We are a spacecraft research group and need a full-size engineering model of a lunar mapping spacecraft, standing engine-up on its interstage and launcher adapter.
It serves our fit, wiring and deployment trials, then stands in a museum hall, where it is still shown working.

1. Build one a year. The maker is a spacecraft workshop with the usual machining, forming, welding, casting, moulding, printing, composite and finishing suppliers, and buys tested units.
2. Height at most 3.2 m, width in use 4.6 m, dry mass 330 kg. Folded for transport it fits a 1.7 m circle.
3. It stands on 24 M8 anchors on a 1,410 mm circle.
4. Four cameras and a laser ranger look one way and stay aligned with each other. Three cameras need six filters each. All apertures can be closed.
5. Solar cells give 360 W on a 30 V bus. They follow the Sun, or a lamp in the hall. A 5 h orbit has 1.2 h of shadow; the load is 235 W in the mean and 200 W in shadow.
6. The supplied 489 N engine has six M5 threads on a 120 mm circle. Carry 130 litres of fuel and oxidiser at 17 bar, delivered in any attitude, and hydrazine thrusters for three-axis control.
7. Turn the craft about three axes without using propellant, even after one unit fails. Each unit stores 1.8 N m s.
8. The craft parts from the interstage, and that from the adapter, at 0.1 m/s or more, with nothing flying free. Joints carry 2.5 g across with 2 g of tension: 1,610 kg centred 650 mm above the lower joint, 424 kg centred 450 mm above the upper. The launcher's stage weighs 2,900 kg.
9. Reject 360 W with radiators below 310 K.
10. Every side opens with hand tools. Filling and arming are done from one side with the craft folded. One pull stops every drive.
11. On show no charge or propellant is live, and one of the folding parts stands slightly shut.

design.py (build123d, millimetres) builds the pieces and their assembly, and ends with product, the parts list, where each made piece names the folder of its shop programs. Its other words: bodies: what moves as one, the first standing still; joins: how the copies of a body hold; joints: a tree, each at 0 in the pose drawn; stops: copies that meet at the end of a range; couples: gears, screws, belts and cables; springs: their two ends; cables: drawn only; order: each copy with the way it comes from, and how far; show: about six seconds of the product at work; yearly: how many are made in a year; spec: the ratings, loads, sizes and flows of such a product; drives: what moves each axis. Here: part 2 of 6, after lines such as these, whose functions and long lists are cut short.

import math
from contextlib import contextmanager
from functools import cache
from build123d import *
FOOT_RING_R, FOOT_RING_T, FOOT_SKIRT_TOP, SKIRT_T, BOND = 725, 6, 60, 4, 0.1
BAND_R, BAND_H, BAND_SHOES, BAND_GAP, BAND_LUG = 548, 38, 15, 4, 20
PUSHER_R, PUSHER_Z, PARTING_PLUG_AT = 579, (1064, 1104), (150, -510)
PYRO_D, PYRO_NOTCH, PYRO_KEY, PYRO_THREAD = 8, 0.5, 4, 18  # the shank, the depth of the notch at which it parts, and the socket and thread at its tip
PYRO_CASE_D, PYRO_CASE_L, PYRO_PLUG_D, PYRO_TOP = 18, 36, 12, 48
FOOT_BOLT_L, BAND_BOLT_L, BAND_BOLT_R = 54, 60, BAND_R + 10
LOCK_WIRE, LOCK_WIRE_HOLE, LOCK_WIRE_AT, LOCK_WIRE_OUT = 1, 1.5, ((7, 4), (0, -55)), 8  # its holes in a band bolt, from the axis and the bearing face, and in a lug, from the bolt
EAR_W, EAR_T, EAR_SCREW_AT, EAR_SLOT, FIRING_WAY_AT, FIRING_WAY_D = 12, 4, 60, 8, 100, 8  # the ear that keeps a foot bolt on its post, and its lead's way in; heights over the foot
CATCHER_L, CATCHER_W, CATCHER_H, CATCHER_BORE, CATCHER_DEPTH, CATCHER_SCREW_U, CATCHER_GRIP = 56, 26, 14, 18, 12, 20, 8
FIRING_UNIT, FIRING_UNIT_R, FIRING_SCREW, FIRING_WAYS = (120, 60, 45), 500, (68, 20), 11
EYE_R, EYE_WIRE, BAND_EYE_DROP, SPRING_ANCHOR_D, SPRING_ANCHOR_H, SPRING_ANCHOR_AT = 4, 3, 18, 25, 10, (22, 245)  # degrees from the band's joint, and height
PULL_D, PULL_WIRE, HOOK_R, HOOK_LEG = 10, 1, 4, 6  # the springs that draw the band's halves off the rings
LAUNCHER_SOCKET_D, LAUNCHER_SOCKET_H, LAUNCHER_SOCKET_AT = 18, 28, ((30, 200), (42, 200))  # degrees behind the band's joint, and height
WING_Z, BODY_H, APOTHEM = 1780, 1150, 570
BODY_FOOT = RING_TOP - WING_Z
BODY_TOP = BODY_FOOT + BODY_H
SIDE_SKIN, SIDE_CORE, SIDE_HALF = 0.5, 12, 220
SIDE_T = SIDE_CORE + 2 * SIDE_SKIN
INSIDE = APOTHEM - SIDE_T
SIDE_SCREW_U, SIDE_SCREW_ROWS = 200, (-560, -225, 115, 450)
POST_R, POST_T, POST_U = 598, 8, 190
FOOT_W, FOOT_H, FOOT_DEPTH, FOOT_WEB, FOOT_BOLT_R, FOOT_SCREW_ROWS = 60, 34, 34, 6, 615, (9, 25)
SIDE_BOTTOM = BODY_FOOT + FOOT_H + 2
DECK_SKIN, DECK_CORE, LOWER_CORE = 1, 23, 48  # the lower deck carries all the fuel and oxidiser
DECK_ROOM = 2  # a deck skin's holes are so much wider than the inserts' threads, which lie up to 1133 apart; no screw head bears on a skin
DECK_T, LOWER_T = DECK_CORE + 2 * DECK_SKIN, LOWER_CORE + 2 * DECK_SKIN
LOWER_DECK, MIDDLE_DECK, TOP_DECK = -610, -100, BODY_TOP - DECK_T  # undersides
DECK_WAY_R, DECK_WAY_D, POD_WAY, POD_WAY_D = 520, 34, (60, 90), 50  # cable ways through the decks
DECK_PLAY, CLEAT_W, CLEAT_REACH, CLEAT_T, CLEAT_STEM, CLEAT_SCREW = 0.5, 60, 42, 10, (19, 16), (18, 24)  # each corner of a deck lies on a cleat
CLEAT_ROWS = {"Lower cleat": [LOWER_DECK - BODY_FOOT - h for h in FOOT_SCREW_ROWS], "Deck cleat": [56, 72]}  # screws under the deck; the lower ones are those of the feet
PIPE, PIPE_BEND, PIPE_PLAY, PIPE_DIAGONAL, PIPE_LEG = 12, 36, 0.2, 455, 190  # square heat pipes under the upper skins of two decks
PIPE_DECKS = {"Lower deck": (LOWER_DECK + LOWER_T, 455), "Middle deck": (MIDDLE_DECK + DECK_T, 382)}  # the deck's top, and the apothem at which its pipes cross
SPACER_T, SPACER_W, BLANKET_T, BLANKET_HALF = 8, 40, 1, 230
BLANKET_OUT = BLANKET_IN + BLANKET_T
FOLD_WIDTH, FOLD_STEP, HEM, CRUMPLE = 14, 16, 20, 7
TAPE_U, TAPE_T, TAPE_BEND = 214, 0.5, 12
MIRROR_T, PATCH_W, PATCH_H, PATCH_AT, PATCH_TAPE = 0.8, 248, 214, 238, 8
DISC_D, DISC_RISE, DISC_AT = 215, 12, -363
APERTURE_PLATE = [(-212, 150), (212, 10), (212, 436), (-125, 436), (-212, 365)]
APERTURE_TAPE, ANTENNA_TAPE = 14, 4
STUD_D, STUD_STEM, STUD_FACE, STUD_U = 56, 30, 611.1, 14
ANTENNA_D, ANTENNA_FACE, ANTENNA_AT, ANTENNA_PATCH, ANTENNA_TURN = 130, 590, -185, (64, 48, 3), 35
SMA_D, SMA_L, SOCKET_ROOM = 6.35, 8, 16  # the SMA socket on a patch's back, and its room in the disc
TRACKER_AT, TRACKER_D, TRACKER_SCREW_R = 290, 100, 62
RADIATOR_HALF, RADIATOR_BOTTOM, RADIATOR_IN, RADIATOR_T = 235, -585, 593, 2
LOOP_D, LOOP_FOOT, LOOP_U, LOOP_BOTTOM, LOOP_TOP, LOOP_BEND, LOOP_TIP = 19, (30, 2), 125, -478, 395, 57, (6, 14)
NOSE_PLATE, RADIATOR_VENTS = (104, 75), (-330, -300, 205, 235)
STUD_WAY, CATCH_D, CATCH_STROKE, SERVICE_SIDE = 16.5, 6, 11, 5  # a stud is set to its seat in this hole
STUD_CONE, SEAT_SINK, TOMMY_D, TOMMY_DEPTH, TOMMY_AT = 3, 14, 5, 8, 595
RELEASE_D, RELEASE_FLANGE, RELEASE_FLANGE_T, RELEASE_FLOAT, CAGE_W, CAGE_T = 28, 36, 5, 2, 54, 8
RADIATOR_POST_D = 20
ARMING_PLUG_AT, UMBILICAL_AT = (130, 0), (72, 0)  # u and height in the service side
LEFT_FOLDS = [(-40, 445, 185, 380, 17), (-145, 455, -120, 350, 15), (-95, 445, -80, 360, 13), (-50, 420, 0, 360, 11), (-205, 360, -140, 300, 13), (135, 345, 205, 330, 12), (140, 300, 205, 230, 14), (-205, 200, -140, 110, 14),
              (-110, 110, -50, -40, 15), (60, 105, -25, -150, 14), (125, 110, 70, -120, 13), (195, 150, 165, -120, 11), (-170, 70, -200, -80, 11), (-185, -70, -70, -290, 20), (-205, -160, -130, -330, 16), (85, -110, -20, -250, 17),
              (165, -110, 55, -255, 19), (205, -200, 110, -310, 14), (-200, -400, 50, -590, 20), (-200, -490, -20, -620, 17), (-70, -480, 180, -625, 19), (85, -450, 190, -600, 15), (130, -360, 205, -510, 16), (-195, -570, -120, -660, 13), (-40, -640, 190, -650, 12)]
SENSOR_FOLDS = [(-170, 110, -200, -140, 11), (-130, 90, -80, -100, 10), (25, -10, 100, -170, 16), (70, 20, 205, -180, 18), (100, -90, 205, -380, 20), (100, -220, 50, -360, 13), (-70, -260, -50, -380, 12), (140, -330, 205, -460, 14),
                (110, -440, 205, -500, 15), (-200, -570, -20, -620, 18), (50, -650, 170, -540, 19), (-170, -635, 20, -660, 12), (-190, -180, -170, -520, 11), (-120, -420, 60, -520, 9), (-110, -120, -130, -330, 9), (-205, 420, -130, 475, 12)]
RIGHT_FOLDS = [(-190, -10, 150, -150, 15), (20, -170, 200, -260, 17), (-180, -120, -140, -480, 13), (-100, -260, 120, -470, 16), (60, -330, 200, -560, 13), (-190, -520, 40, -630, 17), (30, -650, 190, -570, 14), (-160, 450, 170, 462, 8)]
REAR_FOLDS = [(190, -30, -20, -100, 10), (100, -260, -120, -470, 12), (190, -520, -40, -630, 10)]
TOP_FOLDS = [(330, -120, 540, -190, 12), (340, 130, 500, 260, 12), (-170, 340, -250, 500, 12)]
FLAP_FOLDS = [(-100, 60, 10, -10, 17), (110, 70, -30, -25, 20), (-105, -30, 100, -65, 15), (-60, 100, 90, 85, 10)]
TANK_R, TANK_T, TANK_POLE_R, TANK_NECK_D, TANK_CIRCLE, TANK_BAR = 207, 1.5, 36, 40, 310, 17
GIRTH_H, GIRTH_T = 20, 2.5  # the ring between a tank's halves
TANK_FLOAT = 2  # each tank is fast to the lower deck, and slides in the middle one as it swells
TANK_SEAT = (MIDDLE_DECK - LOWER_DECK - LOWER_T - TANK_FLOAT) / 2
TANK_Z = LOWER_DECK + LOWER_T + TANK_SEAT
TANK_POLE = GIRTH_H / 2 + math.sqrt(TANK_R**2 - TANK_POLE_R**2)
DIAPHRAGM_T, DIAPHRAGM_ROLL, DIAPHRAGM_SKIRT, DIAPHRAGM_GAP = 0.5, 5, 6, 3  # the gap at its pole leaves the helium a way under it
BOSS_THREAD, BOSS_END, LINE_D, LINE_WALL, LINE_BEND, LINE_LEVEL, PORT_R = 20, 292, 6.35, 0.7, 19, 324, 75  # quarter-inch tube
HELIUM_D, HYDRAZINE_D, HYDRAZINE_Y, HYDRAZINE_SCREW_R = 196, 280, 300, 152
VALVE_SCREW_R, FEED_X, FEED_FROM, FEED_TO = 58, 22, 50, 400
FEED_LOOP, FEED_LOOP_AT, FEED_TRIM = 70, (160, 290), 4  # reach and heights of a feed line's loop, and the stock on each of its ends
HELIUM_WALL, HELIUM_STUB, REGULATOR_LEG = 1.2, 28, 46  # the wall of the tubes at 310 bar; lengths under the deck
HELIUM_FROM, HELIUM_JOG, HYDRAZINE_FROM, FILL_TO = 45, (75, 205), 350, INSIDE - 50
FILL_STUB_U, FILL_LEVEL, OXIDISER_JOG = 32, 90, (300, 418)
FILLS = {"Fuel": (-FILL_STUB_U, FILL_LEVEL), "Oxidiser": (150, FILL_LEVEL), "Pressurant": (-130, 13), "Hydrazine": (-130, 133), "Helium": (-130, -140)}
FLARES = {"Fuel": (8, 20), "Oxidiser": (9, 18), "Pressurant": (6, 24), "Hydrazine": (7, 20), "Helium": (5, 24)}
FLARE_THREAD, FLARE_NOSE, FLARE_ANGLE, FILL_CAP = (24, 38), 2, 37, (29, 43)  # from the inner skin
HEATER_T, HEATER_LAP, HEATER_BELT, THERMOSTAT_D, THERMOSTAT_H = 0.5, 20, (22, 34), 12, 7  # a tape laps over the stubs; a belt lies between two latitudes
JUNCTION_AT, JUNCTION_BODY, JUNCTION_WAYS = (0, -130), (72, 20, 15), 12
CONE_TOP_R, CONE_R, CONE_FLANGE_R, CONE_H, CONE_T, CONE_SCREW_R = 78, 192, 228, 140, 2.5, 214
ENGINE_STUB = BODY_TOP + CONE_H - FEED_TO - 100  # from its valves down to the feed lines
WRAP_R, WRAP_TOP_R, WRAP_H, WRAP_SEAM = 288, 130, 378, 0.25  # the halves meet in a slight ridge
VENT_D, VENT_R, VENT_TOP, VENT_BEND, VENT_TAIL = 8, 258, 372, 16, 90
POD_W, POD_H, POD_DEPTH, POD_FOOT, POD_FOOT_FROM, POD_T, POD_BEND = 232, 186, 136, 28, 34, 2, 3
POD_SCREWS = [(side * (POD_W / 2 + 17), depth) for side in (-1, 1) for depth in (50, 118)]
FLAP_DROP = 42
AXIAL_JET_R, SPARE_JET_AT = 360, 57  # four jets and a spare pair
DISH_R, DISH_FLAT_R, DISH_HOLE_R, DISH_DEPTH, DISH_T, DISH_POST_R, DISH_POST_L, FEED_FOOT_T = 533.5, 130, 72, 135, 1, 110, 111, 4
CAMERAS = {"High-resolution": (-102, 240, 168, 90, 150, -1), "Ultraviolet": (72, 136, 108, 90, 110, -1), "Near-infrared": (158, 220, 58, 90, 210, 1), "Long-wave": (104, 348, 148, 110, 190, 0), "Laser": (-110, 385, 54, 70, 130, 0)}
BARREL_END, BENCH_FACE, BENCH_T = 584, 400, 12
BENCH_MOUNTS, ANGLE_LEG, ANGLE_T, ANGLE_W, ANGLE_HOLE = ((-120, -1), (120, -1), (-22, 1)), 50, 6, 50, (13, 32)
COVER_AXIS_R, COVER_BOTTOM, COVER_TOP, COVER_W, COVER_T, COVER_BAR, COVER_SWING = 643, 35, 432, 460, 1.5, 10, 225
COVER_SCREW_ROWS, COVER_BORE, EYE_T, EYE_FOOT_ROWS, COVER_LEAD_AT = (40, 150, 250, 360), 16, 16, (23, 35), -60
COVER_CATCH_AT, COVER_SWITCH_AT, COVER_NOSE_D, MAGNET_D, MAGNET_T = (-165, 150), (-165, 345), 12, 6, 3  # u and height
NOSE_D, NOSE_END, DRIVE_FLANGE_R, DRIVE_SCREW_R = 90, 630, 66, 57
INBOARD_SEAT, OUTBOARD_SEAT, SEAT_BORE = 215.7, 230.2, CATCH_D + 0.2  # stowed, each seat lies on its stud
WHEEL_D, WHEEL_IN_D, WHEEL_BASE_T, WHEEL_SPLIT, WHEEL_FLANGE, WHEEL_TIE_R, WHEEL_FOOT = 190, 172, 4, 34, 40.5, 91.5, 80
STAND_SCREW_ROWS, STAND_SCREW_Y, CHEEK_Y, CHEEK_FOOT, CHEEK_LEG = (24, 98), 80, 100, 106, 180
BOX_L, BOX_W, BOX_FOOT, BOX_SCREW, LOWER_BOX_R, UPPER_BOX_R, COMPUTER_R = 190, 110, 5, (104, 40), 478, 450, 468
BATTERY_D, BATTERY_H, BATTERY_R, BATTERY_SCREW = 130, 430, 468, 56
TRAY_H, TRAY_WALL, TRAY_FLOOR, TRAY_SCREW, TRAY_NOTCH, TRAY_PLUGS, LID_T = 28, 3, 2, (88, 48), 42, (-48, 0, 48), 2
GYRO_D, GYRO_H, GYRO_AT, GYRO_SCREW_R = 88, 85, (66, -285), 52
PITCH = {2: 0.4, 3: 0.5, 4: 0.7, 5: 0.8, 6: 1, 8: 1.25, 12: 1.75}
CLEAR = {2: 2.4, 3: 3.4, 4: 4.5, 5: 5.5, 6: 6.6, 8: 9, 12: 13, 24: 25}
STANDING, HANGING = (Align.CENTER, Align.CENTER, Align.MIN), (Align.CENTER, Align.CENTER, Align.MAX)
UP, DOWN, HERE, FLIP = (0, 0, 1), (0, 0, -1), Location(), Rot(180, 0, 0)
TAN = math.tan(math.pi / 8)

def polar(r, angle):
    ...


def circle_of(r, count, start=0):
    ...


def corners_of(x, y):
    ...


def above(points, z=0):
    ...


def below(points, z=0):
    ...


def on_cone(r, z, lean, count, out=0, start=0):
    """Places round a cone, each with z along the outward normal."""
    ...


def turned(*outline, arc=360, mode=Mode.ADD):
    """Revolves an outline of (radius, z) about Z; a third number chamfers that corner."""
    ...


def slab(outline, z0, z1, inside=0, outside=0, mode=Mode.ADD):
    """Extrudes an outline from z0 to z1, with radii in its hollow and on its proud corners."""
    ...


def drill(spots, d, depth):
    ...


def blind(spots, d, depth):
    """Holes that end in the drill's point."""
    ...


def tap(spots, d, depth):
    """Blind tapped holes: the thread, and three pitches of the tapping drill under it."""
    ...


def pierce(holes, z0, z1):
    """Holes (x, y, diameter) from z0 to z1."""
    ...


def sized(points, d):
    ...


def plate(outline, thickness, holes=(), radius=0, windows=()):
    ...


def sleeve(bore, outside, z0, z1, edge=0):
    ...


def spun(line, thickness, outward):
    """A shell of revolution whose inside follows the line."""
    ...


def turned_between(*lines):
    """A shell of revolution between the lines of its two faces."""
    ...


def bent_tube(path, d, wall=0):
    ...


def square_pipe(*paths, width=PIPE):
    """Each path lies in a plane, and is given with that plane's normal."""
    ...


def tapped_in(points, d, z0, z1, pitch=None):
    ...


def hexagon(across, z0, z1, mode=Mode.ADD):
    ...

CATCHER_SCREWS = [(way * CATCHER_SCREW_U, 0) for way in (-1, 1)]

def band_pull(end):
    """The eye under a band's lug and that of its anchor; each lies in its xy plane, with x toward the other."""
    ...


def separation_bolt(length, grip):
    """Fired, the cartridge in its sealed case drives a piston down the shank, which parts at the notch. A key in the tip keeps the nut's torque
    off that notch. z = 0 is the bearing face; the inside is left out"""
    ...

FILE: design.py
def make_band_separation_bolt():
    """Parts in the gap between two lugs; lock wire keeps each end with its lug"""
    with BuildPart() as bolt:
        separation_bolt(BAND_BOLT_L, BAND_LUG + BAND_GAP / 2)
        drill([Pos(x, -PYRO_CASE_D / 2, z) * Rot(90, 0, 0) for x, z in LOCK_WIRE_AT], LOCK_WIRE_HOLE, PYRO_CASE_D)
    return bolt.part


def make_bolt_catcher():
    """Under the ring's flange and behind its lip, it keeps the nut and the stub of a fired bolt; z = 0 lies on the flange"""
    with BuildPart() as catcher:
        slab(corners_of(CATCHER_L / 2, CATCHER_W / 2), 0, CATCHER_H, outside=6)
        drill(below([(0, 0)]), CATCHER_BORE, CATCHER_DEPTH)
        pierce(sized(CATCHER_SCREWS, CLEAR[4]), 0, CATCHER_H)
        pierce(sized(CATCHER_SCREWS, 8), CATCHER_GRIP, CATCHER_H)
    return catcher.part


def make_band_spring():
    """An extension spring as fitted, along z from the middle of one eye to that of the other; its coil is drawn as a tube"""
    near, far = band_pull(1)
    span, bend = (far.origin - near.origin).length, EYE_R - EYE_WIRE / 2 - PULL_WIRE / 2 + HOOK_R
    root = bend + HOOK_LEG
    turn = JernArc((HOOK_R, bend), (0, -1), HOOK_R, -210)
    hook = bent_tube(Plane.XZ * Wire([Edge.make_line((HOOK_R, root + PULL_WIRE), turn @ 0), turn.edge()]), PULL_WIRE)
    coil = sleeve(PULL_D - 2 * PULL_WIRE, PULL_D, root, span - root)
    with BuildPart() as spring:
        add([coil, hook, Pos(0, 0, span) * FLIP * hook])
    return spring.part


def make_spring_anchor():
    """An eye on a base that is bonded to the adapter cone with epoxy"""
    neck = SPRING_ANCHOR_H - EYE_R
    with BuildPart() as anchor:
        turned((0, 0), (SPRING_ANCHOR_D / 2, 0), (SPRING_ANCHOR_D / 2, 1), (2, 2), (2, neck), (0, neck))
        with Locations(Pos(0, 0, SPRING_ANCHOR_H) * Rot(90, 0, 0)):
            Torus(EYE_R, EYE_WIRE / 2)
    return anchor.part


def make_launcher_socket():
    """Takes the launcher's firing line for one band bolt, and shorts the bridge wires until that is plugged in; bonded with epoxy"""
    r = LAUNCHER_SOCKET_D / 2
    with BuildPart() as unit:
        turned((0, 0), (r + 6, 0), (r + 6, 2), (r, 2), (r, LAUNCHER_SOCKET_H, 0.5), (0, LAUNCHER_SOCKET_H))
        drill([Pos(0, 0, LAUNCHER_SOCKET_H)], PYRO_PLUG_D, 8)
    return unit.part


def make_parting_plug():
    """Its socket stays in the lower deck; a lanyard from the interstage pulls the plug"""
    with BuildPart() as plug:
        turned((0, -LOWER_T - 11), (8, -LOWER_T - 11, 0.6), (8, 0), (12, 0), (12, 4), (9, 4), (9, 9), (11, 9), (11, 30, 1), (0, 30))
    return plug.part


# ---- Frame: posts, feet, decks and side panels


def post_point(u, apothem):
    """A point of the side to the right of a post, in the post's section: x along the corner's flat, y inward from it."""
    return apothem * math.sin(math.pi / 8) - u * math.cos(math.pi / 8), POST_R - apothem * math.cos(math.pi / 8) - u * math.sin(math.pi / 8)


def flat_edge(radius, apothem):
    """Half the width of the flat that cuts a corner of the octagon at this radius."""
    return (apothem - radius * math.cos(math.pi / 8)) / math.sin(math.pi / 8)


POST_HALF = [(flat_edge(POST_R, INSIDE), 0), post_point(POST_U, INSIDE), post_point(POST_U, INSIDE - POST_T), (flat_edge(POST_R - POST_T, INSIDE - POST_T), POST_T)]
POST_SECTION = POST_HALF + [(-x, y) for x, y in POST_HALF[::-1]]
DECK_R = POST_R - POST_T - DECK_PLAY
DECK_OUTLINE = [tuple(Vector(u * flat_edge(DECK_R, INSIDE - POST_T - DECK_PLAY), -DECK_R).rotate(Axis.Z, 22.5 + 45 * k))[:2] for k in range(8) for u in (-1, 1)]
EYE_LEVELS = ((COVER_BOTTOM - 2 - EYE_T, 1), (COVER_TOP + 2 + EYE_T, -1))  # the eyes' outer faces, and the way to their feet
SIDE_OUTLINE = [(-SIDE_HALF, SIDE_BOTTOM), (SIDE_HALF, SIDE_BOTTOM), (SIDE_HALF, BODY_TOP), (-SIDE_HALF, BODY_TOP)]
SIDE_SCREWS = [(u, h) for u in (-SIDE_SCREW_U, SIDE_SCREW_U) for h in SIDE_SCREW_ROWS]


def on_post(heights, way=0):
    """Places on a post's flat, or on its wing to one side."""
    x, y = post_point(SIDE_SCREW_U, INSIDE)
    return [Pos(way * x, abs(way) * y, h) * Rot(0, 0, way * 22.5) * Rot(90, 0, 0) for h in heights]


POST_HOLES = on_post([BODY_FOOT + h for h in FOOT_SCREW_ROWS] + [deck - h for deck in (MIDDLE_DECK, TOP_DECK) for h in CLEAT_ROWS["Deck cleat"]] + [COVER_LEAD_AT])
POST_WAYS = on_post([BODY_FOOT + FOOT_H + FIRING_WAY_AT])
POST_THREADS = {5: on_post(SIDE_SCREW_ROWS, -1) + on_post(SIDE_SCREW_ROWS, 1) + on_post([BODY_FOOT + FOOT_H + EAR_SCREW_AT]), 4: on_post([level + way * h for level, way in EYE_LEVELS for h in EYE_FOOT_ROWS])}
FOOT_SPOT = Pos(0, 0, FOOT_BOLT_R - POST_R) * Rot(90, 0, 0)


def make_post():
    with BuildPart() as post:
        slab(POST_SECTION, BODY_FOOT, BODY_TOP)
        drill(POST_HOLES, CLEAR[6], POST_T)
        drill(POST_WAYS, FIRING_WAY_D, POST_T)
        for d, spots in POST_THREADS.items():
            drill(spots, d, POST_T)
    return post.part


def make_foot():
    """z outward from the post, y up from the ring. The separation bolt passes in front of the heads of its two screws."""
    with BuildPart() as foot:
        slab([(x, FOOT_H / 2 + y) for x, y in corners_of(FOOT_W / 2, FOOT_H / 2)], 0, FOOT_DEPTH, outside=2)
        drill(above([(0, h) for h in FOOT_SCREW_ROWS], FOOT_DEPTH), CLEAR[6], FOOT_DEPTH)
        drill(above([(0, h) for h in FOOT_SCREW_ROWS], FOOT_DEPTH), 11, FOOT_DEPTH - FOOT_WEB)
        drill([FOOT_SPOT], CLEAR[PYRO_D], FOOT_H)
    return foot.part


CLEAT_SCREWS = [(way * CLEAT_SCREW[0], CLEAT_SCREW[1]) for way in (-1, 1)]


def cleat_height(name):
    return max(CLEAT_ROWS[name]) + 7


def cleat_spots(name):
    return [Pos(0, 0, -h) * Rot(90, 0, 0) for h in CLEAT_ROWS[name]]


def cleat(name):
    """The deck lies on z = 0 and the post on y = 0"""
    half, depth = CLEAT_STEM[0] / 2, CLEAT_STEM[1]
    ledge = [(half, 0), (CLEAT_W / 2, 10), (CLEAT_W / 2, CLEAT_REACH - 6), (CLEAT_W / 2 - 6, CLEAT_REACH)]
    with BuildPart() as part:
        slab(ledge + [(-x, y) for x, y in ledge[::-1]], -CLEAT_T, 0)
        slab([(-half, 0), (half, 0), (half, depth), (-half, depth)], -cleat_height(name), -CLEAT_T)
        pierce(sized(CLEAT_SCREWS, CLEAR[5]), -CLEAT_T, 0)
        drill(cleat_spots(name), 6, depth)
    return part.part


def make_lower_cleat():
    return cleat("Lower cleat")


def make_deck_cleat():
    return cleat("Deck cleat")


def seated(frame, points):
    """Where a unit's screws fall on its deck."""
    return [tuple((frame * Pos(x, y)).position)[:2] for x, y in points]


def before(k, r):
    """On a deck, r from the centre toward side k, with -y outward."""
    return Rot(0, 0, 45 * k) * Pos(0, -r)


TANK_POINTS = circle_of(TANK_CIRCLE, 4, 45)
LOWER_BOXES = [("Data handling unit", before(0, LOWER_BOX_R)), ("Transponder", before(4, LOWER_BOX_R)), ("Recorder", before(2, LOWER_BOX_R))]
UPPER_BOXES = [("Sensor power unit", before(1, UPPER_BOX_R)), ("Transponder", before(3, UPPER_BOX_R))]
COMPUTER_AT = before(4, COMPUTER_R) * FLIP  # under the middle deck
ATTITUDE_AT, POWER_AT, BATTERY_AT, HYDRAZINE_AT = Pos(0, 310) * FLIP, before(5, UPPER_BOX_R - 10), before(6, BATTERY_R), Pos(0, HYDRAZINE_Y)
Z_WHEEL_AT, X_STAND_AT, Y_STAND_AT, SKEW_STAND_AT = Pos(285, 0) * Rot(0, 0, 90), Pos(-240, 0), Pos(335, -30) * Rot(0, 0, -90) * FLIP, Pos(-350, 30) * Rot(0, 0, -45) * FLIP
FIRING_UNIT_AT, FIRING_SCREWS = before(SERVICE_SIDE, FIRING_UNIT_R), corners_of(*FIRING_SCREW)  # on the lower deck
GYRO_PLACES = [Pos(way * GYRO_AT[0], GYRO_AT[1]) for way in (-1, 1)]
POD_PLACES = [before(k, BLANKET_OUT) for k in (0, 4)]
BOX_SCREWS, WHEEL_FEET, STAND_SCREWS = corners_of(*BOX_SCREW), corners_of(WHEEL_FOOT, WHEEL_FOOT), [(-x, way * STAND_SCREW_Y) for x in STAND_SCREW_ROWS for way in (-1, 1)]
BATTERY_SCREWS, HYDRAZINE_SCREWS, GYRO_SCREWS = corners_of(BATTERY_SCREW, BATTERY_SCREW), circle_of(HYDRAZINE_SCREW_R, 4, 45), circle_of(GYRO_SCREW_R, 3, 90)
VALVE_SCREWS, CONE_SCREWS, DISH_POSTS = circle_of(VALVE_SCREW_R, 4), circle_of(CONE_SCREW_R, 8, 22.5), circle_of(DISH_POST_R, 4)
AXIAL_JETS = circle_of(AXIAL_JET_R, 4, 45) + circle_of(AXIAL_JET_R, 2, SPARE_JET_AT)
ANGLE_SCREWS = [(u, ANGLE_HOLE[1]) for u in (-ANGLE_HOLE[0], ANGLE_HOLE[0])]
WAY_POINTS, POD_WAY_POINTS = circle_of(DECK_WAY_R, 8, 22.5), [p for at in POD_PLACES for p in seated(at, [POD_WAY])]
DECK_WAYS = sized(WAY_POINTS, DECK_WAY_D)
CLEAT_PLACES = [before(k + 0.5, POST_R - POST_T) for k in range(8)]
CLEAT_INSERTS = sized([p for at in CLEAT_PLACES for p in seated(at, CLEAT_SCREWS)], 5)
SERVICE_PORTS = [*FILLS.values(), ARMING_PLUG_AT, UMBILICAL_AT]
TRACKER_HOLES = sized(SIDE_SCREWS, CLEAR[5]) + [(STUD_U, 0, STUD_WAY), (0, TRACKER_AT, TRACKER_D + 2)]
TRACKER_INSERTS = sized(seated(Pos(0, TRACKER_AT), circle_of(TRACKER_SCREW_R, 4, 45)), 4)


def under_bench(way):
    return [(u + x, -BENCH_FACE - y) for u, end in BENCH_MOUNTS if end == way for x, y in ANGLE_SCREWS]

# Each sandwich: outline, skin, core, plain holes, potted inserts
SANDWICHES = {
    "Lower deck": (DECK_OUTLINE, DECK_SKIN, LOWER_CORE, sized(TANK_POINTS + [(0, 0)], BOSS_THREAD + 0.5) + DECK_WAYS + [(*PARTING_PLUG_AT, STUD_WAY)],
                   sized([p for _, at in LOWER_BOXES for p in seated(at, BOX_SCREWS)] + seated(BATTERY_AT, BATTERY_SCREWS) + seated(FIRING_UNIT_AT, FIRING_SCREWS) + VALVE_SCREWS, 5) + sized(DISH_POSTS, 6) + CLEAT_INSERTS),
    "Middle deck": (DECK_OUTLINE, DECK_SKIN, DECK_CORE, sized(TANK_POINTS + [(0, 0)], BOSS_THREAD + 0.5) + DECK_WAYS,
                    sized([p for _, at in UPPER_BOXES for p in seated(at, BOX_SCREWS)] + seated(COMPUTER_AT, BOX_SCREWS) + seated(HYDRAZINE_AT, HYDRAZINE_SCREWS) + seated(Z_WHEEL_AT, WHEEL_FEET) + seated(X_STAND_AT, STAND_SCREWS) + VALVE_SCREWS + under_bench(-1), 5)
                    + sized(seated(POWER_AT, corners_of(*TRAY_SCREW)) + [p for at in GYRO_PLACES for p in seated(at, GYRO_SCREWS)], 4) + CLEAT_INSERTS),
    "Top deck": (DECK_OUTLINE, DECK_SKIN, DECK_CORE, [(0, 0, 130), (-VENT_R, 0, VENT_D + 0.2)] + sized(POD_WAY_POINTS, POD_WAY_D),
                 sized(CONE_SCREWS + seated(ATTITUDE_AT, BOX_SCREWS) + seated(Y_STAND_AT, STAND_SCREWS) + seated(SKEW_STAND_AT, STAND_SCREWS) + under_bench(1) + [p for at in POD_PLACES for p in seated(at, POD_SCREWS)], 5) + sized(AXIAL_JETS, 24) + CLEAT_INSERTS),
    "Sensor panel": (SIDE_OUTLINE, SIDE_SKIN, SIDE_CORE, sized(SIDE_SCREWS, CLEAR[5]) + sized([(0, 0), COVER_CATCH_AT], STUD_WAY) + [(u, h, d + 4) for u, h, d, *_ in CAMERAS.values()], [(0, ANTENNA_AT, 12), (*COVER_SWITCH_AT, 8)]),
    "Rear panel": (SIDE_OUTLINE, SIDE_SKIN, SIDE_CORE, sized(SIDE_SCREWS, CLEAR[5]) + [(0, 0, STUD_WAY)], [(0, ANTENNA_AT, 12)]),
    "Slant panel": (SIDE_OUTLINE, SIDE_SKIN, SIDE_CORE, sized(SIDE_SCREWS, CLEAR[5]) + [(STUD_U, 0, STUD_WAY)], []),
    "Tracker panel": (SIDE_OUTLINE, SIDE_SKIN, SIDE_CORE, TRACKER_HOLES, TRACKER_INSERTS),
    "Service panel": (SIDE_OUTLINE, SIDE_SKIN, SIDE_CORE, TRACKER_HOLES + sized(SERVICE_PORTS, STUD_WAY), TRACKER_INSERTS),
    "Drive panel": (SIDE_OUTLINE, SIDE_SKIN, SIDE_CORE, sized(SIDE_SCREWS, CLEAR[5]) + [(0, 0, NOSE_D + 0.5)], sized(circle_of(DRIVE_SCREW_R, 6), 4)),
}


# Heat: pipes in the lower and middle decks pass under the boxes, leave through slots in the drive panels, and rise on the back of both radiators
PIPE_TURN = RADIATOR_IN - PIPE / 2 - PIPE_BEND
PIPE_SLOTS = [[(way * LOOP_U + x, h) for x, h in ((-8, low), (8, low), (8, high), (-8, high))]
              for top, _ in PIPE_DECKS.values() for low, high in [(top - PIPE - 4, top + PIPE_BEND + PIPE_LEG)] for way in (-1, 1)]
SLOTS = {"Drive panel": PIPE_SLOTS}


def pipe_path(name):
    """The flat run of a deck's pipe at positive y; z = 0 is the underside of the upper skin."""
    diagonal, run = PIPE_DIAGONAL * math.sqrt(2), PIPE_DECKS[name][1]
    half = [(PIPE_TURN, LOOP_U), (diagonal - LOOP_U, LOOP_U), (diagonal - run, run)]
    return Wire(FilletPolyline(*[(x, y, -PIPE / 2) for x, y in half + [(-x, y) for x, y in half[::-1]]], radius=PIPE_BEND).edges())


def make_deck_pipe(name):
    legs = []
    for way in (-1, 1):
        knee = JernArc((way * PIPE_TURN, -PIPE / 2), (way, 0), PIPE_BEND, way * 90)
        leg = Wire([knee.edge(), PolarLine(knee @ 1, PIPE_LEG, 90).edge()])
        legs.append((Plane.XZ.offset(-LOOP_U) * leg, (0, 1, 0)))
    return square_pipe((pipe_path(name), UP), *legs)


def skin(name, room=0):
    outline, thickness, _, holes, inserts = SANDWICHES[name]
    return plate(outline, thickness, holes + [(x, y, max(CLEAR[d], d + room)) for x, y, d in inserts], windows=SLOTS.get(name, ()))


def make_core(name):
    """Aluminium honeycomb, bought cut to its outline, with tapped inserts and a solid spacer at every clamped hole potted in; drawn as one plain slab"""
    outline, _, thickness, holes, inserts = SANDWICHES[name]
    channels = [Pos(0, 0, thickness) * Rot(0, 0, turn) * square_pipe((pipe_path(name), UP), width=PIPE + 2 * PIPE_PLAY) for turn in (0, 180) if name in PIPE_DECKS]
    with BuildPart() as core:
        slab(outline, 0, thickness)
        pierce(holes + inserts, 0, thickness)
        for slot in SLOTS.get(name, ()):
            slab(slot, 0, thickness, outside=2, mode=Mode.SUBTRACT)
        for channel in channels:
            add(channel, mode=Mode.SUBTRACT)
    return core.part


def core_threads(name):
    _, _, thickness, _, inserts = SANDWICHES[name]
    return [thread for x, y, d in inserts for thread in tapped_in([(x, y)], d, 0, thickness, PITCH.get(d, 1.5))]


def make_lower_deck_skin():
    return skin("Lower deck", DECK_ROOM)


def make_middle_deck_skin():
    return skin("Middle deck", DECK_ROOM)


def make_top_deck_skin():
    return skin("Top deck", DECK_ROOM)


def make_sensor_panel_skin():
    return skin("Sensor panel")


def make_rear_panel_skin():
    return skin("Rear panel")


def make_slant_panel_skin():
    return skin("Slant panel")


def make_tracker_panel_skin():
    return skin("Tracker panel")


def make_service_panel_skin():
    return skin("Service panel")


def make_drive_panel_skin():
    return skin("Drive panel")



NOTCH_U = SIDE_SCREW_U + 3
BLANKET_OUTLINE = [(-NOTCH_U, BODY_FOOT + 2), (NOTCH_U, BODY_FOOT + 2), (NOTCH_U, SIDE_BOTTOM), (BLANKET_HALF, SIDE_BOTTOM), (BLANKET_HALF, BODY_TOP), (-BLANKET_HALF, BODY_TOP), (-BLANKET_HALF, SIDE_BOTTOM), (-NOTCH_U, SIDE_BOTTOM)]
POD_NOTCH = (POD_W / 2 + POD_FOOT + 3, BLANKET_OUT - POD_DEPTH - 4)
TOP_HALF = [(BLANKET_OUT, -BLANKET_OUT * TAN), (BLANKET_OUT, BLANKET_OUT * TAN), (BLANKET_OUT * TAN, BLANKET_OUT), (POD_NOTCH[0], BLANKET_OUT), POD_NOTCH, (-POD_NOTCH[0], POD_NOTCH[1]), (-POD_NOTCH[0], BLANKET_OUT), (-BLANKET_OUT * TAN, BLANKET_OUT)]
PATCH_OUTLINE = [(x, PATCH_AT + y) for x, y in corners_of(PATCH_W / 2 + PATCH_TAPE, PATCH_H / 2 + PATCH_TAPE)]
APERTURE_SEAM = [(u, h - APERTURE_TAPE) for u, h in APERTURE_PLATE[:2]] + [(u, h - 0.3) for u, h in APERTURE_PLATE[1::-1]]
FLAP_H, UNDER_FLAP = POD_H + FLAP_DROP, [(x, BODY_TOP + y) for x, y in corners_of(POD_W / 2, FLAP_DROP)]
STUD_HOLE, ANTENNA_HOLE = STUD_STEM + 4, (0, ANTENNA_AT, STUD_STEM + 4)
TRACKER_OPENINGS = [(STUD_U, 0, STUD_HOLE), (0, TRACKER_AT, TRACKER_D + 6)]
UNDER_COVER_SKIRT = [(x, COVER_BOTTOM + y) for x, y in corners_of(TAPE_U, 2)]
UNDER_OPEN_COVER = [(x, (COVER_BOTTOM + COVER_TOP) / 2 + y) for x, y in corners_of(TAPE_U, (COVER_TOP - COVER_BOTTOM) / 2 - 3 * HEM)]
HEMS = [[(way * u, h) for u, h in ((TAPE_U, BODY_FOOT), (2 * TAPE_U, BODY_FOOT), (2 * TAPE_U, -BODY_FOOT), (TAPE_U, -BODY_FOOT))] for way in (-1, 1)]
# Each blanket: outline, folds, holes, and the outlines and circles where something holds it flat
BLANKETS = {
    "Sensor blanket": (BLANKET_OUTLINE, SENSOR_FOLDS, [(0, 0, STUD_HOLE), ANTENNA_HOLE, (*COVER_CATCH_AT, COVER_NOSE_D + 4)] + [(u, h, d + 6) for u, h, d, *_ in CAMERAS.values()],
                       HEMS + [APERTURE_PLATE, APERTURE_SEAM, UNDER_FLAP, UNDER_COVER_SKIRT], [(0, ANTENNA_AT, ANTENNA_D - 30)]),
    "Left blanket": (BLANKET_OUTLINE, LEFT_FOLDS, [(STUD_U, 0, STUD_HOLE)], HEMS + [PATCH_OUTLINE], [(0, DISC_AT, DISC_D)]),
    "Right blanket": (BLANKET_OUTLINE, RIGHT_FOLDS, [], HEMS + [UNDER_OPEN_COVER], []),
    "Tracker blanket": (BLANKET_OUTLINE, REAR_FOLDS, TRACKER_OPENINGS, HEMS, []),
    "Service blanket": (BLANKET_OUTLINE, REAR_FOLDS, TRACKER_OPENINGS + sized(SERVICE_PORTS, STUD_HOLE), HEMS, []),
    "Rear blanket": (BLANKET_OUTLINE, REAR_FOLDS, [(0, 0, STUD_HOLE), ANTENNA_HOLE], HEMS + [UNDER_FLAP], [(0, ANTENNA_AT, ANTENNA_D - 30)]),
    "Top blanket": (TOP_HALF + [(-x, -y) for x, y in TOP_HALF], TOP_FOLDS + [(-a, -b, -c, -d, rise) for a, b, c, d, rise in TOP_FOLDS], [(0, 0, 2 * WRAP_R - 40)] + sized(AXIAL_JETS, 70), [], [(0, 0, 2 * WRAP_R + 20)]),
    "Pod flap": (corners_of(POD_W / 2, FLAP_H / 2), FLAP_FOLDS, [], [[(x, way * FLAP_H / 2 + y) for x, y in corners_of(POD_W, 6)] for way in (-1, 1)], []),
}


def along(point, a, b):
    """How far along the line from a to b a point lies (0 to 1), and how far off it."""
    dx, dy = b[0] - a[0], b[1] - a[1]
    t = min(max(((point[0] - a[0]) * dx + (point[1] - a[1]) * dy) / (dx * dx + dy * dy), 0), 1)
    return t, math.dist(point, (a[0] + t * dx, a[1] + t * dy))


def off_outline(point, outline):
    """The distance from a convex outline, 0 inside it."""
    edges = list(zip(outline, outline[1:] + outline[:1]))
    sides = {(b[0] - a[0]) * (point[1] - a[1]) > (b[1] - a[1]) * (point[0] - a[0]) for a, b in edges}
    return 0 if len(sides) == 1 else min(along(point, a, b)[1] for a, b in edges)


def drape(name):
    """The underside of a blanket, lofted through its sections, a little larger than its outline."""
    outline, folds, holes, flats, rounds = BLANKETS[name]
    slack = 0 if name == "Top blanket" or folds is REAR_FOLDS else CRUMPLE  # the top one lies on its deck, and the rear ones are drawn taut

    def rise(*point):
        free = min([off_outline(point, flat) for flat in flats] + [math.dist(point, (x, y)) - d / 2 for x, y, d in holes + rounds])
        crests = [height * math.sqrt(abs(math.sin(math.pi * t))) * math.exp(-((off / FOLD_WIDTH) ** 2)) for *ends, height in folds for t, off in [along(point, ends[:2], ends[2:])]]
        u, h = point
        crumple = slack * math.sin(u / 24 + 2 * math.sin(h / 70)) * math.sin(h / 42 + 2 * math.sin(u / 55))
        return math.hypot(crumple, *crests) * min(max(free / HEM - 0.9, 0), 1)

    xs, ys = (range(int(min(values)) - margin * FOLD_STEP, int(max(values)) + (margin + 1) * FOLD_STEP, FOLD_STEP) for values, margin in zip(zip(*outline), (7, 2)))
    grid = [[rise(x, y) for y in ys] for x in xs]
    knots = [0] * 3 + list(range(len(ys) - 2)) + [len(ys) - 3] * 3
    rows = [[(x, y, (a + 4 * b + c) / 6) for y, a, b, c in zip(ys, *grid[k : k + 3])] for k, x in enumerate(xs[1:-1])]
    return Shell.make_loft([Wire([Edge.make_bspline(row, knots, 3)]) for row in rows]).face()


def blanket(name):
    outline, _, holes, _, _ = BLANKETS[name]
    sheet = Solid.extrude(drape(name), (0, 0, BLANKET_T))
    with BuildPart() as part:
        add(sheet)
        slab(outline, -10, 40, mode=Mode.INTERSECT)
        pierce(holes, -10, 40)
    return part.part


def make_sensor_blanket():
    return blanket("Sensor blanket")


def make_left_blanket():
    return blanket("Left blanket")


def make_right_blanket():
    return blanket("Right blanket")


def make_tracker_blanket():
    return blanket("Tracker blanket")


def make_service_blanket():
    return blanket("Service blanket")


def make_rear_blanket():
    return blanket("Rear blanket")


def make_top_blanket():
    return blanket("Top blanket")


def make_pod_flap():
    return blanket("Pod flap")


RADIATOR_SCREWS = [(u, h) for u, h in SIDE_SCREWS if h in (SIDE_SCREW_ROWS[0], SIDE_SCREW_ROWS[-1])]


def make_drive_blanket():
    """Lies flat under the radiator."""
    return plate(BLANKET_OUTLINE, BLANKET_T, [(0, 0, NOSE_D + 4)] + sized(RADIATOR_SCREWS, RADIATOR_POST_D + 2), windows=PIPE_SLOTS)


def make_blanket_spacer():
    """Keeps the blanket off the panel and its screws"""
    return plate([(-SPACER_W / 2, SIDE_BOTTOM), (SPACER_W / 2, SIDE_BOTTOM), (SPACER_W / 2, BODY_TOP), (-SPACER_W / 2, BODY_TOP)], SPACER_T, [(0, h, RADIATOR_POST_D + 2) for h in SIDE_SCREW_ROWS])


TAPE_LEG = BLANKET_OUT * TAN - TAPE_U  # from its edge to the sharp corner
TAPE_LENGTH, SHORT_TAPE_LENGTH, HINGE_TAPE_LENGTH = BODY_TOP - SIDE_BOTTOM, COVER_LEAD_AT - 10 - SIDE_BOTTOM, COVER_TOP - COVER_BOTTOM


def bent_strip(points, thickness, radius, z0, z1):
    """A strip whose left side follows the points, with bends of that radius on that side."""
    line = Wire(FilletPolyline(*points, radius=radius).edges())
    with BuildPart() as strip:
        with BuildSketch(Plane.XY.offset(z0)):
            add(Face(line.offset_2d(thickness, side=Side.RIGHT, closed=True)))
        extrude(amount=z1 - z0, dir=(0, 0, 1))
    return strip.part


def corner_tape(length):
    """The origin is the sharp corner of the blankets; y points inward."""
    x, y = polar(TAPE_LEG, 22.5)
    return bent_strip([(-x, y), (0, 0), (x, y)], TAPE_T, TAPE_BEND, 0, length)


def make_corner_tape():
    return corner_tape(TAPE_LENGTH)


def make_short_corner_tape():
    """Under the hinge of the sensor cover."""
    return corner_tape(SHORT_TAPE_LENGTH)


def make_hinge_corner_tape():
    """Between the eyes of that hinge."""
    return corner_tape(HINGE_TAPE_LENGTH)


def make_aperture_plate():
    return plate(APERTURE_PLATE, MIRROR_T, [(u, h, d + 2) for u, h, d, *_ in CAMERAS.values()] + [(*COVER_CATCH_AT, COVER_NOSE_D + 1)], 4)


def make_aperture_tape():
    """Along the plate's slanted lower edge."""
    return plate(APERTURE_SEAM, TAPE_T)


def make_radiator_patch():
    return plate(corners_of(PATCH_W / 2, PATCH_H / 2), MIRROR_T, radius=3)


def make_patch_tape():
    return plate(corners_of(PATCH_W / 2 + PATCH_TAPE, PATCH_H / 2 + PATCH_TAPE), TAPE_T, windows=[corners_of(PATCH_W / 2 + 0.3, PATCH_H / 2 + 0.3)])


def disc_line():
    rim = DISC_D / 2 - 10
    return Wire([Edge.make_line((0, DISC_RISE), (30, DISC_RISE)), Edge.make_tangent_arc((30, DISC_RISE), (1, 0), (rim, 0)), Edge.make_line((rim, 0), (DISC_D / 2, 0))])


def make_round_boss():
    return spun(disc_line(), MIRROR_T, Side.LEFT)


def make_radiator():
    outline = [(u, h) for u, h in ((-RADIATOR_HALF, RADIATOR_BOTTOM), (RADIATOR_HALF, RADIATOR_BOTTOM), (RADIATOR_HALF, BODY_TOP), (-RADIATOR_HALF, BODY_TOP))]
    return plate(outline, RADIATOR_T, [(0, 0, NOSE_D + 4)] + sized(RADIATOR_SCREWS, CLEAR[5]) + [(0, h, 5) for h in RADIATOR_VENTS], 4)


def make_nose_plate():
    return plate(corners_of(*NOSE_PLATE), MIRROR_T, [(0, 0, NOSE_D + 2)], 3)


def loop_path():
    return Wire(FilletPolyline((-LOOP_U, LOOP_BOTTOM), (-LOOP_U, LOOP_TOP), (LOOP_U, LOOP_TOP), (LOOP_U, LOOP_BOTTOM), radius=LOOP_BEND).edges())


def make_radiator_loop():
    """A sealed heat pipe on a flat foot, with a pinched fill tube at each end; z = 0 is its middle."""
    path, (width, foot) = loop_path(), LOOP_FOOT
    with BuildPart() as loop:
        with BuildSketch(Plane(path @ 0, x_dir=UP, z_dir=path % 0)):
            with Locations((0.2, 0)):
                Circle(LOOP_D / 2 - 0.2)
            with Locations(((foot - LOOP_D) / 2, 0)):
                Rectangle(foot, width)
        sweep(path=path, is_frenet=False)
        with Locations(*[Pos(way * LOOP_U, LOOP_BOTTOM) * Rot(90, 0, 0) for way in (-1, 1)]):
            Cylinder(LOOP_TIP[0] / 2, LOOP_TIP[1], align=STANDING)
    return loop.part


def make_radiator_spacer():
    """Stands the radiator off its blanket."""
    return sleeve(6, RADIATOR_POST_D, 0, RADIATOR_IN - APOTHEM)


def make_bumper():
    return sleeve(0, 12, -10, 0)


STEM_THREAD = (-SIDE_T - 11, -5)  # the M12 thread under studs and antennas, from the outer skin


def stem():
    """The outline of a threaded stem from its tip up to the outer skin, with its relief."""
    return [(6, STEM_THREAD[0], 1), (6, STEM_THREAD[1]), (4.7, STEM_THREAD[1]), (4.7, 0), (STUD_STEM / 2, 0, 0.5)]


TOMMY_SPOTS = on_cone(STUD_STEM / 2, TOMMY_AT - APOTHEM, 0, 2)


def make_hold_down_stud():
    """Its cone finds the stowed panel's seat, which then lies on its face; in that place it is tightened by a tommy bar. The catch pin passes its bore."""
    face, bore, cone = STUD_FACE - APOTHEM, SEAT_BORE / 2, SEAT_SINK / 2 - 0.1
    with BuildPart() as stud:
        turned((bore, STEM_THREAD[0]), *stem(), (STUD_STEM / 2, face - 10), (STUD_D / 2, face - 10, 1), (STUD_D / 2, face - 1.5, 1), (17, face - 1.5), (17, face), (cone, face), (cone - STUD_CONE, face + STUD_CONE), (bore, face + STUD_CONE))
        blind(TOMMY_SPOTS, TOMMY_D, TOMMY_DEPTH)
    return stud.part


CATCH_COLLAR = (28, 33)  # inward from the inner skin


def release_case():
    """The outline of a release from its outside round to the bore of its pin."""
    ahead, r = CATCH_COLLAR[0] - CATCH_STROKE, RELEASE_D / 2
    return [(r, 0), (r, 36, 2), (7, 36), (7, 44), (0, 44), (0, CATCH_COLLAR[1]), (5, CATCH_COLLAR[1]), (5, ahead), (CATCH_D / 2 + 0.02, ahead)]


def make_hold_down_release():
    """Is the nut of its stud, and floats with it in a cage. Fired, it unlocks the balls of its pin and draws the pin in"""
    with BuildPart() as unit:
        slab(corners_of(RELEASE_FLANGE / 2, RELEASE_FLANGE / 2), 0, RELEASE_FLANGE_T, outside=6)
        drill(below([(0, 0)]), 12, RELEASE_FLANGE_T)
        turned((6, 0), *release_case(), (CATCH_D / 2 + 0.02, 14), (6, 14))
    return unit.part


def make_release_cage():
    """Keeps a release from turning, and lets it shift to every side"""
    room = RELEASE_FLANGE / 2 + RELEASE_FLOAT
    with BuildPart() as cage:
        slab(corners_of(CAGE_W / 2, CAGE_W / 2), 0, CAGE_T, outside=6)
        slab(corners_of(room, room), 0, RELEASE_FLANGE_T + 0.3, outside=6.5, mode=Mode.SUBTRACT)
        pierce([(0, 0, RELEASE_D + 2 * RELEASE_FLOAT)], 0, CAGE_T)
    return cage.part


def catch_pin(face):
    """Drawn in. To stow, an M3 rod is screwed into its tip from outside, and a nut on that draws it out against its preload
    until its balls lock behind the seat; the balls are left out"""
    tip, (first, last) = INSIDE - face + 1, CATCH_COLLAR
    with BuildPart() as pin:
        turned((0, tip), (CATCH_D / 2, tip, 0.6), (CATCH_D / 2, first), (4.98, first), (4.98, last), (0, last))
        tap(below([(0, 0)], tip), 3, 6)
    return pin.part


def make_catch_pin():
    return catch_pin(STUD_FACE + STUD_CONE)


def make_antenna_disc():
    face = ANTENNA_FACE - APOTHEM
    with BuildPart() as disc:
        turned((2.5, STEM_THREAD[0]), *stem(), (STUD_STEM / 2, face - 4), (ANTENNA_D / 2, face - 4, 0.5), (ANTENNA_D / 2, face, 1), (SOCKET_ROOM / 2, face), (SOCKET_ROOM / 2, face - SOCKET_ROOM), (2.5, face - SOCKET_ROOM))
    return disc.part


def make_antenna_patch():
    with BuildPart() as patch:
        slab(corners_of(ANTENNA_PATCH[0] / 2, ANTENNA_PATCH[1] / 2), 0, ANTENNA_PATCH[2], outside=6)
        Cylinder(SMA_D / 2, SMA_L, align=HANGING)
    return patch.part


def make_antenna_tape():
    x, y = ANTENNA_PATCH[0] / 2, ANTENNA_PATCH[1] / 2
    return plate(corners_of(x + ANTENNA_TAPE, y + ANTENNA_TAPE), TAPE_T, radius=6, windows=[corners_of(x + 0.3, y + 0.3)])


def make_star_tracker():
    """Its flange lies on the inner skin at z = 0; a conical baffle looks outward"""
    mouth = BLANKET_OUT + 12 - INSIDE
    with BuildPart() as tracker:
        turned((0, -95), (45, -95, 3), (45, -5), (TRACKER_SCREW_R + 8, -5), (TRACKER_SCREW_R + 8, 0), (TRACKER_D / 2, 0), (TRACKER_D / 2, mouth), (TRACKER_D / 2 - 2, mouth), (20, -25), (0, -19))
        pierce(sized(circle_of(TRACKER_SCREW_R, 4, 45), CLEAR[4]), -5, 0)
        with Locations((0, 0, -95)):
            Box(32, 13, 8, align=HANGING)
    return tracker.part


# ---- Propulsion


def on_tank(r, latitude):
    """A point of a tank half's section; z counts from the tank's centre."""
    return Vector(polar(r, latitude)) + Vector(0, GIRTH_H / 2)


def tank_line():
    return Wire([Edge.make_line((TANK_NECK_D / 2, TANK_POLE), (TANK_POLE_R, TANK_POLE)), Edge.make_three_point_arc((TANK_POLE_R, TANK_POLE), on_tank(TANK_R, 45), on_tank(TANK_R, 0))])


def make_tank_half():
    return spun(tank_line(), TANK_T, Side.LEFT)


def make_girth_ring():
    """Carries the diaphragm, whose seam is leak-tested before a half is butt-welded to each of the ring's edges."""
    return sleeve(2 * TANK_R, 2 * (TANK_R + GIRTH_T), -GIRTH_H / 2, GIRTH_H / 2)


ROLL_CENTRE = (TANK_R - DIAPHRAGM_T - DIAPHRAGM_ROLL, -DIAPHRAGM_SKIRT / 2)


def diaphragm_line(wet):
    """The face toward the helium (0) or the liquid (1), from the pole: dome, wall, rim roll and skirt."""
    (r, z), roll = ROLL_CENTRE, DIAPHRAGM_ROLL + wet * DIAPHRAGM_T
    wall, equator = r - roll, TANK_POLE - DIAPHRAGM_GAP - r + DIAPHRAGM_ROLL
    return Wire([Edge.make_tangent_arc((0, equator + wall), (1, 0), (wall, equator)), Edge.make_line((wall, equator), (wall, z)),
                 Edge.make_tangent_arc((wall, z), (0, -1), (r + roll, z)), Edge.make_line((r + roll, z), (r + roll, -z))])


def make_tank_diaphragm():
    """It lies in the lower half, and the helium under it drives only liquid to the outlet at the top. Its rim is rolled back, and its skirt lap-welded
    into the girth ring; as it turns inside out the roll travels away from that weld, and lays it on the upper half, which then bears the pressure."""
    return turned_between(diaphragm_line(0), diaphragm_line(1))


def boss_thread(deck):
    return TANK_SEAT + 6, TANK_SEAT + deck + 12


def tank_boss(deck):
    """Its tapered lip backs the flat pole, and is welded to it at the rim; z counts from the tank's centre."""
    pole, (first, last), bore, end = TANK_POLE + TANK_T, boss_thread(deck), LINE_D / 2 - LINE_WALL, BOSS_END + deck - DECK_T
    with BuildPart() as boss:
        turned((7, TANK_POLE), (TANK_NECK_D / 2 - 0.2, TANK_POLE, 0.3), (TANK_NECK_D / 2 - 0.2, pole), (TANK_POLE_R - 1, pole), (TANK_POLE_R - 1, pole + 2.5), (20, pole + 8), (20, TANK_SEAT, 1), (8.8, TANK_SEAT), (8.8, first), (BOSS_THREAD / 2, first),
               (BOSS_THREAD / 2, last, 1), (LINE_D / 2, last), (LINE_D / 2, end), (bore, end), (bore, last - 9), (5, last - 9), (5, TANK_SEAT - 4), (7, TANK_SEAT - 4))
    return boss.part


def make_tank_boss():
    return tank_boss(DECK_T)


def make_gas_boss():
    return tank_boss(LOWER_T)


OXIDISER_SHIFT = FILL_STUB_U - FILLS["Oxidiser"][0]

# The corners of the lines that hold liquid, and where the thermostat of each one's heater stands
LINES = {
    # From a tank's boss to the valves in the middle; x counts from the long axis, z from the tank's centre
    "Tank line": ([(TANK_CIRCLE, 0, BOSS_END), (TANK_CIRCLE, 0, LINE_LEVEL), (PORT_R, 0, LINE_LEVEL)], Pos(130, 0, LINE_LEVEL)),
    # From those valves up to the engine
    "Feed line": ([(0, 0, FEED_FROM), (0, 0, FEED_LOOP_AT[0]), *[(FEED_LOOP, 0, z) for z in FEED_LOOP_AT], (0, 0, FEED_LOOP_AT[1]), (0, 0, FEED_TO)], Pos(0, 0, 120) * Rot(0, 90, 0)),
    # From those valves out to the service side; x is the apothem, y the height
    "Fill line": ([(0, FEED_FROM), (0, FILL_LEVEL), (FILL_TO, FILL_LEVEL)], Pos(130, FILL_LEVEL) * Rot(-90, 0, 0)),
    "Oxidiser line": ([(0, FEED_FROM), (0, FILL_LEVEL), (OXIDISER_JOG[0], FILL_LEVEL), (OXIDISER_JOG[1], FILL_LEVEL, OXIDISER_SHIFT), (FILL_TO, FILL_LEVEL, OXIDISER_SHIFT)], Pos(130, FILL_LEVEL) * Rot(-90, 0, 0)),
    "Hydrazine line": ([(0, 0, HYDRAZINE_FROM), (0, 0, FILL_TO)], Pos(0, 0, 430) * Rot(-90, 0, 0)),
}


def line_path(name, over=(0, 0)):
    """It runs on by so much at its two ends."""
    corners = [Vector(p) for p in LINES[name][0]]
    first, last = (end + (end - near).normalized() * more for (end, near), more in zip((corners[:2], corners[:-3:-1]), over))
    return Wire((FilletPolyline(first, *corners[1:-1], last, radius=LINE_BEND) if corners[1:-1] else Line(first, last)).edges())


def make_tank_line():
    return bent_tube(line_path("Tank line"), LINE_D, LINE_WALL)


def make_feed_line():
    """Its ends are faced to the measured gap; its loop takes up weld shrinkage and thermal growth with about 15 N a millimetre."""
    return bent_tube(line_path("Feed line"), LINE_D, LINE_WALL)


def make_fill_line():
    return bent_tube(line_path("Fill line"), LINE_D, LINE_WALL)


def make_oxidiser_line():
    """Its jog keeps the oxidiser's valve away from those of the fuels."""
    return bent_tube(line_path("Oxidiser line"), LINE_D, LINE_WALL)


def make_hydrazine_line():
    return sleeve(LINE_D - 2 * LINE_WALL, LINE_D, HYDRAZINE_FROM, FILL_TO)


def thermostat_spot(name):
    return LINES[name][1] * Pos(0, 0, LINE_D / 2 + 2 * BOND)


def make_line_heater(name):
    """Heater tape, wound on after the leak test, with its thermostat; the turns are a plain sleeve"""
    laps = (HEATER_LAP, ENGINE_STUB - 5 if name == "Feed line" else HEATER_LAP)
    winding = bent_tube(line_path(name, laps), LINE_D + BOND + 2 * HEATER_T, HEATER_T)
    with BuildPart() as heater:
        add(winding)
        with Locations(thermostat_spot(name)):
            Cylinder(THERMOSTAT_D / 2, THERMOSTAT_H, align=STANDING)
    return heater.part


BELT_R, BELT_MIDDLE = TANK_R + TANK_T + BOND, sum(HEATER_BELT) / 2
BELT_THERMOSTAT = on_cone(*tuple(on_tank(BELT_R + BOND, BELT_MIDDLE))[:2], -BELT_MIDDLE, 1)[0]


def make_tank_heater():
    """A belt of etched foil round a tank half, with its thermostat."""
    belt = spun(Wire([Edge.make_three_point_arc(*[on_tank(BELT_R, latitude) for latitude in (HEATER_BELT[1], BELT_MIDDLE, HEATER_BELT[0])])]), HEATER_T, Side.LEFT)
    with BuildPart() as heater:
        add(belt)
        with Locations(BELT_THERMOSTAT):
            Cylinder(THERMOSTAT_D / 2, THERMOSTAT_H, align=STANDING)
    return heater.part


def make_heater_junction():
    length, width, height = JUNCTION_BODY
    return plate(corners_of(length / 2, width / 2), height, radius=2)


HELIUM_LEVEL = TANK_Z + TANK_SEAT - 6
HELIUM_SHIFT = Vector(FILLS["Helium"]) - Vector(0, HELIUM_LEVEL)


def helium_path():
    """From the top of the bottle round a tank to the service side; x is the apothem."""
    return Wire(FilletPolyline((HELIUM_FROM, 0), (HELIUM_JOG[0], 0), (HELIUM_JOG[1], HELIUM_SHIFT.length), (FILL_TO, HELIUM_SHIFT.length), radius=LINE_BEND).edges())


def make_helium_line():
    return bent_tube(helium_path(), LINE_D, HELIUM_WALL)


def stubs(spots, length, wall=LINE_WALL):
    """Tube ends for welding, which point along z of each spot and end there."""
    with Locations(*spots):
        Cylinder(LINE_D / 2, length, align=HANGING)
    drill(spots, LINE_D - 2 * wall, length + 20)


def flare_thread(fluid):
    """Diameter and pitch."""
    sixteenths, count = FLARES[fluid]
    return round(sixteenths * IN / 16, 2), round(IN / count, 3)


def flare_end(fluid, start):
    """The outline of a thread from that height on, and of its sealing cone."""
    r, top = flare_thread(fluid)[0] / 2, FLARE_THREAD[1]
    return [(r, start), (r, top), (r - FLARE_NOSE * math.tan(math.radians(FLARE_ANGLE)), top + FLARE_NOSE), (0, top + FLARE_NOSE)]


def make_fill_valve(fluid):
    """Its shoulder lies on the inner skin at z = 0, and its flare end stands outside the blanket."""
    with BuildPart() as valve:
        turned((0, -25), (9, -25, 1), (9, -5), (8, -5), (8, FLARE_THREAD[0], 0.6), *flare_end(fluid, FLARE_THREAD[0]))
        hexagon(24, -5, 0)
        stubs(below([(0, 0)], FILL_TO - INSIDE), INSIDE - FILL_TO - 25, HELIUM_WALL if fluid == "Helium" else LINE_WALL)
    return valve.part


def make_fill_cap(fluid):
    with BuildPart() as cap:
        hexagon(flare_thread(fluid)[0] + IN / 8, *FILL_CAP)
        turned((0, FILL_CAP[0]), *flare_end(fluid, FILL_CAP[0]), mode=Mode.SUBTRACT)
    return cap.part


PORT_LEVEL = LINE_LEVEL - TANK_SEAT - DECK_T


def make_latch_valves():
    """Filters and latch valves of both propellants in one body; opposite tanks hold the same one."""
    top = FEED_FROM - MIDDLE_DECK - DECK_T
    with BuildPart() as unit:
        turned((0, 0), (VALVE_SCREW_R + 8, 0), (VALVE_SCREW_R + 8, 5), (46, 5), (46, top - 30, 5), (0, top - 30))
        pierce(sized(VALVE_SCREWS, CLEAR[5]), 0, 5)
        stubs(on_cone(PORT_R, PORT_LEVEL - TANK_FLOAT, 0, 4, start=45), PORT_R - 45)
        stubs(above([(-FEED_X, 0), (FEED_X, 0)] + seated(before(SERVICE_SIDE, 0), [(-FILL_STUB_U, 0), (FILL_STUB_U, 0)]), top), 30)
    return unit.part


def make_helium_regulator():
    """Hangs on four legs under the lower deck, and feeds the four tanks; its inlet is welded to the bottle between the legs."""
    with BuildPart() as unit:
        turned((36, 0), (VALVE_SCREW_R + 8, 0), (VALVE_SCREW_R + 8, 5), (36, 5))
        with Locations(*on_cone(36, REGULATOR_LEG / 2 + 2, 0, 4, start=45)):
            Box(REGULATOR_LEG, 10, 7, align=STANDING)
        turned((0, REGULATOR_LEG), (44, REGULATOR_LEG), (44, PORT_LEVEL + 12, 4), (0, PORT_LEVEL + 12))
        pierce(sized(VALVE_SCREWS, CLEAR[5]), 0, 5)
        stubs(below([(0, 0)], HELIUM_STUB), REGULATOR_LEG - HELIUM_STUB, HELIUM_WALL)
        stubs(on_cone(PORT_R, PORT_LEVEL, 0, 4, start=45), PORT_R - 43)
    return unit.part


def vessel(d, z0, z1):
    """A cylinder with hemispherical ends."""
    with BuildSketch(Plane.XZ) as section:
        with Locations((0, (z0 + z1) / 2)):
            SlotOverall(z1 - z0, d, rotation=90)
        split(bisect_by=Plane.YZ)
    revolve(section.sketch, Axis.Z)


BOTTLE_THREAD = (-TANK_SEAT - LOWER_T - 12, -TANK_SEAT - LOWER_T + 2)


def make_helium_bottle():
    """A nut holds its neck in the lower deck; it is filled at the top and gives at the bottom, both through welded tubes."""
    with BuildPart() as bottle:
        vessel(HELIUM_D, 10 - TANK_SEAT, TANK_SEAT - 10)
        turned((0, BOTTLE_THREAD[0]), (BOSS_THREAD / 2, BOTTLE_THREAD[0], 1), (BOSS_THREAD / 2, -TANK_SEAT), (22, -TANK_SEAT), (22, TANK_SEAT), (BOSS_THREAD / 2, TANK_SEAT), (BOSS_THREAD / 2, TANK_SEAT + 20, 1), (0, TANK_SEAT + 20))
        stubs(below([(0, 0)], -TANK_SEAT - LOWER_T - HELIUM_STUB), HELIUM_STUB - 12, HELIUM_WALL)
        stubs(on_cone(HELIUM_FROM, HELIUM_LEVEL - TANK_Z, 0, 1, start=45 * SERVICE_SIDE - 90), HELIUM_FROM - 21, HELIUM_WALL)
    return bottle.part
